Truck workshops that overhaul heavy diesel engines replace the rear crankshaft oil seal with the gearbox and flywheel off. Driven in with a hammer, the seal tilts, its lip folds on the shaft's edge, and the engine comes back with a leak. They need a seal installer: a hand-operated pressing tool that one mechanic fits to the engine, uses and removes. It serves one engine family and sees a few seals a month. It lives in a drawer among oily tools.

The engine fixes these interfaces:

- The seal is 115 x 150 x 12 mm to DIN 3760, with a free lip of at least 112 mm.
- The crankshaft's sealing track is 115 mm across. A central boss on its end is 50 mm across and 5 mm high.
- Eight M16 x 1.5 flywheel holes lie on an 80 mm circle. They are threaded from 18 to 63 mm below the shaft's end.
- The housing's bore is 150 mm, and its face stands 1 mm beyond the shaft's end.

| Need | Target or limit |
|---|---|
| Fitted seal | Outer face 4 mm below the shaft's end, within 0.5 mm all round |
| Lip stretch during fitting | At most 1.5 mm on diameter over the track |
| Pressing force | 10 kN usual, 20 kN for a tight seal, without yielding |
| Hand effort at 10 kN | At most 100 N, on any lever or spanner taken as 250 mm long |
| Misuse | 250 N on the same lever once the seal is home: no damage |
| Free length behind the shaft's end | 200 mm, including fitting and removal |
| Mass | At most 5.5 kg |
| Volume | 500 a year |
| Factory cost | At most 120 euros |

---

**What the seal and the mechanic ask**

1. **Stroke.** The seal is 12 mm wide and ends 5 mm inside the housing's face, so it is pushed 17 mm. The last millimetres happen inside a 150 mm bore, so whatever pushes must follow it in.

2. **Loads.** The force is 10 kN in use and 20 kN for a tight seal. Misuse is 250 N x 0.25 m = 62.5 N m. On the thread chosen below, greased to a friction of 0.125, that makes 62.5 N m / 1.42 mm = 44 kN.

**Pulling against the crankshaft**

3. **A central screw.** A disc, the pilot, is bolted to the crankshaft and carries a fixed stud. A nut on the stud drives a cup over the pilot, and the cup pushes the seal.
   - Driving the cup with two flywheel screws saves the stud. But one turn of difference at 1.5 mm pitch, 80 mm apart, tilts a 150 mm seal by 2.8 mm.
   - A hollow hydraulic ram with its pump would take most of the 120 euros.

4. **Thread and bearing.** The stud is 5/8-11 UNC, to suit a stock cased thrust bearing for a 5/8 in shaft. The nut advances 2.31 mm a turn, so the stroke takes 7.4 turns.
   - At friction 0.15 the thread needs 10 kN x 1.63 mm = 16 N m, or 65 N at the spanner.
   - With a plain washer, friction under the nut adds 10 kN x 0.15 x 9.9 mm = 15 N m. That makes about 124 N, over the limit, and it would try to twist the cup on the seal.
   - The lead angle is about 3 degrees, so the thread holds itself.

**Getting the lip over the shaft's edge**

5. **A rim with a skirt.** The pilot's rim is 116.3 mm across. It runs on as a skirt 3.5 mm over the shaft, so the lip only steps down, onto the track. The skirt ends 0.5 mm short of the fitted seal. A separate sleeve would do the same, but is one more piece to make and lose.

6. **Skirt wall.** The skirt's bore is 115.1 mm and its wall 0.6 mm, so the lip is stretched 1.3 mm. A 0.8 mm wall would stretch it 1.7 mm and miss the limit. The recess for the boss is 50.1 mm across. The boss enters before the shaft reaches the skirt, which protects the thin edge.

7. **Lead-in.** The back edge tapers at 30 degrees over 6 mm, from 109.4 mm. This is below the free lip's 112 mm. Its ends are rounded, R1 and R4, and the rim is polished.

8. **Pilot thickness.** At the start the seal lies 1 to 13 mm from the shaft's end. The cup's edge chamfer, 7.4 mm of guidance, the blend and the lead-in bring the pilot to 28 mm.

**Stopping at 4 mm**

9. **A stop inside the tool.** The cup's bore is 32 mm deep and lands on the 28 mm pilot. That leaves the seal 4 mm down without a gauge. The pull from further torque then runs through nut, bearing, cup floor, pilot and stud, and not into the seal or housing.

10. **Flange.** It is 146 mm across, 2 mm a side clear of the housing's bore, and pushes near the seal's rim. Behind it the cup narrows to 131 mm. Keeping 146 mm over the full height would add 0.9 kg and use up the mass limit.

**Carrying the force**

11. **Cup.** The floor is 10.5 mm thick, in 42CrMo4 bar sold hardened and tempered, with a yield near 550 MPa in 150 mm bar. Bending at the hole is estimated at 240 MPa under 20 kN. If a cocked seal jams the cup, 44 kN scales this to 530 MPa. A 10 mm floor would then reach 584 MPa. Plain C45, at about 275 MPa yield, would need about 14.6 mm.

12. **Stud.** It is also 42CrMo4, pressed in from the crankshaft's side. Its 25 mm head takes the pull and a straight knurl the torque. A stud screwed into the pilot could unscrew when the nut is backed off. At 44 kN its thread carries 44,000 / 146 mm² = 301 MPa in tension. With the torsion of 62.5 N m that makes about 371 MPa, against a yield near 750 MPa in 25 mm bar.

13. **Stud length.** The stud is 100 mm long. The nut has its full thread before the cup's bore reaches the straight rim, so it can push the cup on. The 200 mm of room caps the length: pilot, stud and screws together measure 168 mm.

14. **Pilot.** It is C45. Across the axis, at most 10 kN x 40 mm on (116.3 - 50.1) x 28² / 6 = 8,650 mm³ gives under 47 MPa at 20 kN, so alloy steel would help only the stud's seat.

15. **Screws.** Two M16 x 1.5 x 70 socket screws sit in counterbores, with their heads 3.5 mm below the pilot's back. They reach 61.5 mm into the 63 mm holes.

**Making 500 a year**

- **Cup:** turned from a slug of 150 mm bar in two chuckings, then phosphated to hold oil. Pressing face, bore and floor share one chucking, so they are square to each other. A forging would save at most 4 kg of chips, some 10 euros. An assumed 10,000 euro die adds 20 euros a piece in the first year.
- **Pilot:** turned from 120 mm bar. Rim, skirt, seating face, recess and stud seat share one chucking, which keeps them concentric. Holes follow on the mill, then polishing and black oxide, which is thin enough to keep the polish.
- **Stud:** turned, knurled and threaded in one chucking from 25 mm bright bar, whose diameter is the head's, then blackened. It is not hardened afterwards, so the thread stays true.
- **Bought:** class 12.9 screws, grade 8 nut, hardened narrow washer, and the bearing with a static rating of at least 60 kN. The washer spreads the nut's load over the bearing's pressed case.

**Assembly**

1. Lay the pilot on its back on a hollow anvil. Press the stud in, tip first, until its head seats.
2. Drop both screws into their counterbores from the back.
3. Oil the rim and slide the cup on, mouth first.
4. Add the bearing, rounded shoulder outward, and the washer.
5. Grease the stud and run the nut down. The cup's floor now keeps the screws in.

To fit a seal, the mechanic takes off everything down to the pilot, bolts the pilot on and slides the seal over its rim. He then puts the rest back and turns the nut until it goes solid.

**Check against the brief**

| Target | Verdict |
|---|---|
| Seal depth 4 mm, within 0.5 mm | Nominal 4.0 mm; evenness to be tested |
| Lip stretch 1.5 mm | Met: 1.3 mm |
| 20 kN without yielding | Stud at 137 MPa, or 178 MPa with torsion, holds against 750 MPa, and pilot under 47 MPa against 275 MPa; cup, 240 MPa estimated, to be tested |
| 100 N at 10 kN | Met by calculation: 65 N |
| 250 N misuse, seal home | Missed until the supplier confirms the bearing's 60 kN: see below; bearing and head seat to be tested once its rating is settled |
| 200 mm free length | Met: 168 mm to fit the pilot, 149 mm to draw off the cup |
| 5.5 kg | Met: 4.6 kg |
| 500 a year | Met: bar work and stock parts, no dies |
| 120 euros | Not costed, so parts and work must be priced before release; served by the screw drive, bar stock, C45 pilot and bought parts |

**Weak spots, the first three open, the rest accepted**

- At a friction of 0.10, misuse reaches about 52 kN, 2 kN past a bearing rated at 50 kN. The bearing is therefore specified at 60 kN or more, 15% over that load in case the grease is slicker. Before release the supplier must confirm that size T63 reaches this, or a larger bearing, centred on the stud, must be chosen, which the model doesn't have.
- The stud's head presses on its seat with 260 MPa at 44 kN and 310 MPa at 52 kN, about the yield of C45 or past it, and may bed in. Handbooks allow C45 over 400 MPa under a bolt's head, so the bedding should stay slight.
- A jammed seal under the same misuse takes the cup's floor to its yield, or past it with little friction. The mechanic must stop when the nut goes hard, but that is no safeguard. At 52 kN the estimate is 624 MPa against 550 MPa, so the floor must grow past 11.2 mm, with a margin for the estimate, or the nut needs a torque limiter, which the model doesn't have.
- With 0.2 mm of play over 7.4 mm, the bore alone lets the cup lean 1.5 degrees at the start. The nut's flat push steadies it, and the stop squares it at the end.
- The screws are longer than strength needs. They take more turning and tie the tool to deep holes.
- The 0.6 mm skirt dents if dropped. The cup covers it in storage.

design.py (build123d, millimetres) builds the pieces and their assembly, and ends with product, the parts list, where each made piece names the folder of its shop programs. Its other words: bodies: what moves as one, the first standing still; joins: how the copies of a body hold; joints: a tree, each at 0 in the pose drawn; stops: copies that meet at the end of a range; couples: gears, screws, belts and cables; order: each copy with the way it comes from, and how far; show: about six seconds of the product at work; stands: false if it is held, hung or bolted down; mounted: what a wall, door or bench holds; comes_out: pulls right out; hosted: borne by the machine named in part_of; part_of: the larger machine; yearly: how many are made in a year; spec: the ratings, loads, sizes and flows of such a product.

FILE: design.py
"""Rear crankshaft oil seal installer: a nut on a fixed stud drives a cup over a pilot bolted to the crankshaft."""

from math import radians, tan

from build123d import *


INCH = 25.4
EDGE = 0.5  # broken edges

# Press cup; its pressing face is at z = 0
CUP_D = 131
CUP_H = 42.5
CUP_CHAMFER = 2.5
FLANGE_D = 146  # pushes near the rim of a 150 mm seal and follows it into its bore
FLANGE_T = 7.5
FLANGE_CHAMFER = 3
FLANGE_ROOT_R = 0.8
BORE_D = 116.5
BORE_DEPTH = 32  # the floor lands on the pilot, which sets the depth of the seal
FLOOR_R = 1.2
STUD_HOLE_D = 16.5

# End of the crankshaft
SHAFT_D = 115  # track of a lip seal 115 x 150 x 12, DIN 3760
BOSS_D = 50  # the flywheel's spigot, 5 high
REGISTER_PLAY = 0.1  # of the pilot on track and spigot

# Pilot; its seating face is at z = 0
PLAY = 0.2
PILOT_D = BORE_D - PLAY  # the polished rim carries the seal's lip
PILOT_T = 28
SKIRT_BORE = SHAFT_D + REGISTER_PLAY  # centres on the shaft and covers its edge
SKIRT_L = 3.5  # ends short of the fitted seal
SKIRT_EDGE = 0.2
LEAD_IN_L = 6  # opens the seal's lip
LEAD_IN_ANGLE = 30  # shaft lead-in for a lip seal, DIN 3760
LEAD_IN = LEAD_IN_L * tan(radians(LEAD_IN_ANGLE))
BLEND_R = 4  # from the lead-in to the rim
NOSE_R = 1  # from the back to the lead-in
RECESS_D = BOSS_D + REGISTER_PLAY  # centres on the spigot
RECESS_DEPTH = 6
POCKET_D = 26  # sinks the stud's head
SEAT_D = 17  # bored for the stud's knurl
SEAT_CHAMFER = 1  # clears the fillet under the stud's head
CORNER_R = 0.4  # in skirt, recess and pocket
BOLT_CIRCLE = 80  # two opposite flywheel holes of the crankshaft
BOLT_COUNT = 2
BOLT_HOLE_D = 16.5
COUNTERSINK_D = 18  # clears the 17.7 fillet under an M16 head
COUNTERBORE_D = 26  # DIN 974-1 for M16
COUNTERBORE_DEPTH = 19.5

# Forcing stud, 5/8-11 UNC, pressed in from the crankshaft's side; the top of its head is at z = 0
STUD_D = 5 / 8 * INCH
STUD_PITCH = INCH / 11
STUD_L = 100
STUD_CHAMFER = 1.6
DRIVE_THREAD_L = 58  # runs out inside the bearing
STUD_HEAD_D = 25  # takes the pull and sets the stud's depth
STUD_HEAD_H = 5
STUD_HEAD_R = 0.8
KNURL_D = SEAT_D + 0.05  # a straight knurl, which takes the nut's torque
KNURL_END = PILOT_T - RECESS_DEPTH  # level with the pilot's back
KNURL_LEAD = 1

# Mounting bolts: socket cap screws ISO 12474, M16 x 1.5
BOLT_D = 16
BOLT_PITCH = 1.5
BOLT_L = 70  # needs flywheel holes 63 deep, plain for the first 18
BOLT_THREAD_L = 50  # with its run-out
BOLT_CHAMFER = 1
HEAD_D = 24
HEAD_H = 16
KEY_AF = 14
KEY_DEPTH = 8

# Nut, ASME B18.2.2, and washer, ASME B18.21.1 narrow, for 5/8 in
NUT_AF = 23.8
NUT_H = 13.9
NUT_CHAMFER_ANGLE = 30
WASHER_D = 33.3
WASHER_BORE = 16.7
WASHER_T = 2.4

# Cased thrust bearing, size T63, for a 5/8 in shaft
BEARING_D = 41.3
BEARING_BORE = 16.1
BEARING_H = 12.7
SHOULDER_R = 3
CASE_WALL = 1
RACE_PROUD = 0.8  # the race stands out of the case, so that the case clears the cup
RACE_D = BEARING_D - 2 * CASE_WALL - PLAY
RACE_H = BEARING_H - CASE_WALL

# Places along the tool's axis, with the cup run fully down
PILOT_AT = BORE_DEPTH - PILOT_T
STUD_AT = PILOT_AT + RECESS_DEPTH
BOLT_AT = BORE_DEPTH - COUNTERBORE_DEPTH
WASHER_AT = CUP_H + BEARING_H
NUT_AT = WASHER_AT + WASHER_T
AXIS_Z = FLANGE_D / 2
BOLT_ANGLE = 44

ON_BASE = (Align.CENTER, Align.CENTER, Align.MIN)


def corners(sketch, *points):
    """The corners of a half section that lie at the given (radius, height) points."""
    return [sketch.vertices().sort_by_distance(point)[0] for point in points]


def make_cup():
    flange, wall, bore, hole = FLANGE_D / 2, CUP_D / 2, BORE_D / 2, STUD_HOLE_D / 2
    with BuildPart() as cup:
        with BuildSketch(Plane.XZ) as section:
            Polygon((bore, 0), (flange, 0), (flange, FLANGE_T), (wall, FLANGE_T), (wall, CUP_H),
                    (hole, CUP_H), (hole, BORE_DEPTH), (bore, BORE_DEPTH), align=None)
            chamfer(corners(section, (flange, FLANGE_T)), FLANGE_CHAMFER)
            chamfer(corners(section, (wall, CUP_H)), CUP_CHAMFER)
            chamfer(corners(section, (bore, 0), (flange, 0), (hole, CUP_H), (hole, BORE_DEPTH)), EDGE)
            fillet(corners(section, (wall, FLANGE_T)), FLANGE_ROOT_R)
            fillet(corners(section, (bore, BORE_DEPTH)), FLOOR_R)
        revolve(axis=Axis.Z)
    return cup.part


def make_pilot():
    rim, skirt, recess, pocket, seat = PILOT_D / 2, SKIRT_BORE / 2, RECESS_D / 2, POCKET_D / 2, SEAT_D / 2
    floor = RECESS_DEPTH + STUD_HEAD_H
    with BuildPart() as pilot:
        with BuildSketch(Plane.XZ) as section:
            Polygon((seat, floor), (pocket, floor), (pocket, RECESS_DEPTH), (recess, RECESS_DEPTH), (recess, 0),
                    (skirt, 0), (skirt, -SKIRT_L), (rim, -SKIRT_L), (rim, PILOT_T - LEAD_IN_L),
                    (rim - LEAD_IN, PILOT_T), (seat, PILOT_T), align=None)
            chamfer(corners(section, (skirt, -SKIRT_L), (rim, -SKIRT_L)), SKIRT_EDGE)
            chamfer(corners(section, (recess, 0), (pocket, RECESS_DEPTH), (seat, PILOT_T)), EDGE)
            chamfer(corners(section, (seat, floor)), SEAT_CHAMFER)
            fillet(corners(section, (skirt, 0), (recess, RECESS_DEPTH), (pocket, floor)), CORNER_R)
            fillet(corners(section, (rim, PILOT_T - LEAD_IN_L)), BLEND_R)
            fillet(corners(section, (rim - LEAD_IN, PILOT_T)), NOSE_R)
        revolve(axis=Axis.Z)
        with PolarLocations(BOLT_CIRCLE / 2, BOLT_COUNT):
            with Locations((0, 0, PILOT_T)):
                CounterBoreHole(BOLT_HOLE_D / 2, COUNTERBORE_D / 2, COUNTERBORE_DEPTH)
            with Locations((0, 0, PILOT_T - COUNTERBORE_DEPTH)):
                CounterSinkHole(BOLT_HOLE_D / 2, COUNTERSINK_D / 2, counter_sink_angle=90)
    return pilot.part


def make_stud():
    head, knurl, shank = STUD_HEAD_D / 2, KNURL_D / 2, STUD_D / 2
    with BuildPart() as stud:
        with BuildSketch(Plane.XZ) as section:
            Polygon((0, 0), (head, 0), (head, STUD_HEAD_H), (knurl, STUD_HEAD_H), (knurl, KNURL_END - KNURL_LEAD),
                    (shank, KNURL_END), (shank, STUD_L), (0, STUD_L), align=None)
            chamfer(corners(section, (head, 0), (head, STUD_HEAD_H)), EDGE)
            chamfer(corners(section, (shank, STUD_L)), STUD_CHAMFER)
            fillet(corners(section, (knurl, STUD_HEAD_H)), STUD_HEAD_R)
        revolve(axis=Axis.Z)
    return stud.part


def make_bolt():
    with BuildPart() as bolt:
        with BuildSketch():
            Circle(BOLT_D / 2)
        extrude(amount=-BOLT_L)
        Cylinder(HEAD_D / 2, HEAD_H, align=ON_BASE)
        rims = bolt.edges().filter_by(GeomType.CIRCLE).sort_by(Axis.Z)
        chamfer([rims[0], rims[-1]], BOLT_CHAMFER)
        with BuildSketch(Plane.XY.offset(HEAD_H)):
            RegularPolygon(KEY_AF / 2, 6, major_radius=False)
        extrude(amount=-KEY_DEPTH, mode=Mode.SUBTRACT)
    return bolt.part


def make_nut():
    bore, face, outside = STUD_D / 2, NUT_AF / 2 - EDGE, NUT_AF * 0.6
    drop = (outside - face) * tan(radians(NUT_CHAMFER_ANGLE))
    with BuildPart() as nut:
        with BuildSketch(Plane.XZ):
            Polygon((bore, 0), (face, 0), (outside, drop), (outside, NUT_H - drop), (face, NUT_H), (bore, NUT_H), align=None)
        revolve(axis=Axis.Z)
        with BuildSketch():
            RegularPolygon(NUT_AF / 2, 6, major_radius=False)
        extrude(amount=NUT_H, mode=Mode.INTERSECT)
    return nut.part


def make_washer():
    with BuildPart() as washer:
        Cylinder(WASHER_D / 2, WASHER_T, align=ON_BASE)
        Hole(WASHER_BORE / 2)
    return washer.part


def make_bearing_case():
    """The pressed case, which turns with the nut."""
    with BuildPart() as case:
        with Locations((0, 0, RACE_PROUD)):
            Cylinder(BEARING_D / 2, BEARING_H - RACE_PROUD, align=ON_BASE)
        fillet(case.edges().sort_by(Axis.Z)[-1], SHOULDER_R)
        offset(amount=-CASE_WALL, openings=case.faces().sort_by(Axis.Z)[0])
        Hole(BEARING_BORE / 2)
    return case.part


def make_bearing_race():
    with BuildPart() as race:
        Cylinder(RACE_D / 2, RACE_H, align=ON_BASE)
        fillet(race.edges().sort_by(Axis.Z)[-1], SHOULDER_R - CASE_WALL)
        Hole(BEARING_BORE / 2)
    return race.part


def along(distance):
    """A place on the tool's axis, measured from the pressing face."""
    return Pos(distance, 0, AXIS_Z) * Rot(0, 90, 0)


def thread(male, d, pitch, start, end):
    return {"male": male, "d": d, "pitch": pitch, "from": [0, 0, start], "to": [0, 0, end]}


if __name__ == "__main__":
    bolt = make_bolt()
    bolt_places = PolarLocations(BOLT_CIRCLE / 2, BOLT_COUNT, -BOLT_ANGLE)
    assembly = Compound(children=[
        along(PILOT_AT) * Rot(0, 0, -BOLT_ANGLE) * make_pilot(),  # Pilot-1
        along(STUD_AT) * make_stud(),  # Forcing stud-1
        *[along(BOLT_AT) * place * bolt for place in bolt_places],  # Mounting bolt
        along(0) * make_cup(),  # Press cup-1
        along(CUP_H) * make_bearing_race(),  # Bearing race-1
        along(CUP_H) * make_bearing_case(),  # Bearing case-1
        along(WASHER_AT) * make_washer(),  # Washer-1
        along(NUT_AT) * make_nut(),  # Drive nut-1
    ])

OUTWARD, INWARD = [1, 0, 0], [-1, 0, 0]
TRAVEL = STUD_AT + STUD_L - NUT_AT  # until the nut leaves the stud
DEGREES_PER_MM = 360 / STUD_PITCH
BACK_OFF_TURNS = 12  # bares the rim of the pilot, where the seal sits
BEARING = "cased roller thrust bearing, size T63, 16.1 x 41.3 x 12.7, static rating 60 kN at least"

product = {
    "name": "Rear crankshaft oil seal installer",
    "yearly": 500,
    "pieces": {
        # Cup and stud are cut from bar that is sold hardened and tempered
        "Press cup": {"folder": "press_cup", "material": "alloy steel 42CrMo4", "finish": "#4d4b44 phosphated steel"},
        "Pilot": {"folder": "pilot", "material": "steel C45", "finish": "blackened steel"},
        "Forcing stud": {"folder": "forcing_stud", "material": "alloy steel 42CrMo4", "finish": "blackened steel",
                         "threads": [thread(True, STUD_D, STUD_PITCH, STUD_L - DRIVE_THREAD_L, STUD_L)]},
        "Mounting bolt": {"bought": "socket cap screw M16 x 1.5 x 70, class 12.9", "material": "alloy steel 42CrMo4",
                          "finish": "blackened steel", "hosted": True,
                          "threads": [thread(True, BOLT_D, BOLT_PITCH, BOLT_THREAD_L - BOLT_L, -BOLT_L)]},
        "Drive nut": {"bought": "hexagon nut 5/8-11 UNC, grade 8", "material": "steel C45", "finish": "zinc steel",
                      "threads": [thread(False, STUD_D, STUD_PITCH, 0, NUT_H)]},
        "Washer": {"bought": "hardened flat washer 5/8 in, narrow", "material": "steel C45", "finish": "zinc steel"},
        "Bearing case": {"bought": BEARING, "material": "steel DC01", "finish": "steel"},
        "Bearing race": {"bought": BEARING, "material": "bearing steel 100Cr6", "finish": "steel"},
    },
    "bodies": {
        # The bolts lie loose in the pilot until they are tightened into the crankshaft
        "pilot": ["Pilot-1", "Forcing stud-1", "Mounting bolt-1", "Mounting bolt-2"],
        "cup": ["Press cup-1", "Bearing race-1"],
        # Washer and case are loose on the stud, and turn with the nut only while it presses them
        "nut": ["Drive nut-1", "Washer-1", "Bearing case-1"],
    },
    "joins": [["Forcing stud-1", "Pilot-1", "press"]],
    "joints": [
        {"name": "nut", "type": "hinge", "on": "cup", "moves": "nut", "at": [CUP_H, 0, AXIS_Z], "axis": OUTWARD,
         "range": [0, TRAVEL * DEGREES_PER_MM]},
        # The cup is also free to turn on the pilot; in use the seal keeps it still
        {"name": "cup", "type": "slide", "on": "pilot", "moves": "cup", "at": [0, 0, AXIS_Z], "axis": OUTWARD,
         "range": [0, TRAVEL], "comes_out": True},
    ],
    # The nut only pushes: when it is backed off, the cup is drawn after it by hand
    "couples": [{"follows": "cup", "drive": "nut", "ratio": STUD_PITCH / 360, "between": ["Forcing stud-1", "Drive nut-1"]}],
    "stops": [{"joint": "cup", "at": 0, "between": ["Press cup-1", "Pilot-1"]}],
    "order": [
        {"put": ["Pilot-1"]},
        {"put": ["Forcing stud-1"], "from": INWARD, "travel": 115},
        {"put": ["Mounting bolt-1", "Mounting bolt-2"], "from": OUTWARD, "travel": 95},
        {"put": ["Press cup-1"], "from": OUTWARD, "travel": 115},
        {"put": ["Bearing race-1", "Bearing case-1"], "from": OUTWARD, "travel": 70},
        {"put": ["Washer-1"], "from": OUTWARD, "travel": 60},
        {"put": ["Drive nut-1"], "from": OUTWARD, "travel": 55},
    ],
    "show": [
        {"move": {"nut": BACK_OFF_TURNS * 360}, "seconds": 2.5},
        {"move": {"nut": 0}, "seconds": 4, "steady": True},  # the pressing stroke
    ],
    "stands": False,
    "part_of": "diesel engine",  # a service tool, bolted to the crankshaft only while it is used
    "mounted": ["Pilot-1", "Mounting bolt-1", "Mounting bolt-2"],
    "spec": {
        "grams": 4600,
        "mates": [["Pilot-1", f"PCD {BOLT_CIRCLE}"], ["Mounting bolt-1", f"M{BOLT_D}x{BOLT_PITCH}"]],
        # The arm works through a 250 mm spanner (16 N m, 65 N), and only the last 17 mm move the seal
        "work": [{"drive": "nut", "by": "arm", "out": "cup", "travel": TRAVEL, "newtons": 10000}],
        "loads": [{"on": "Press cup-1", "newtons": 20000, "way": OUTWARD},  # a tight seal, twice the usual push
                  {"joint": "nut", "newton_metres": 62.5}],  # 250 N on the spanner, against the stop: 44 kN on the bearing
    },
}
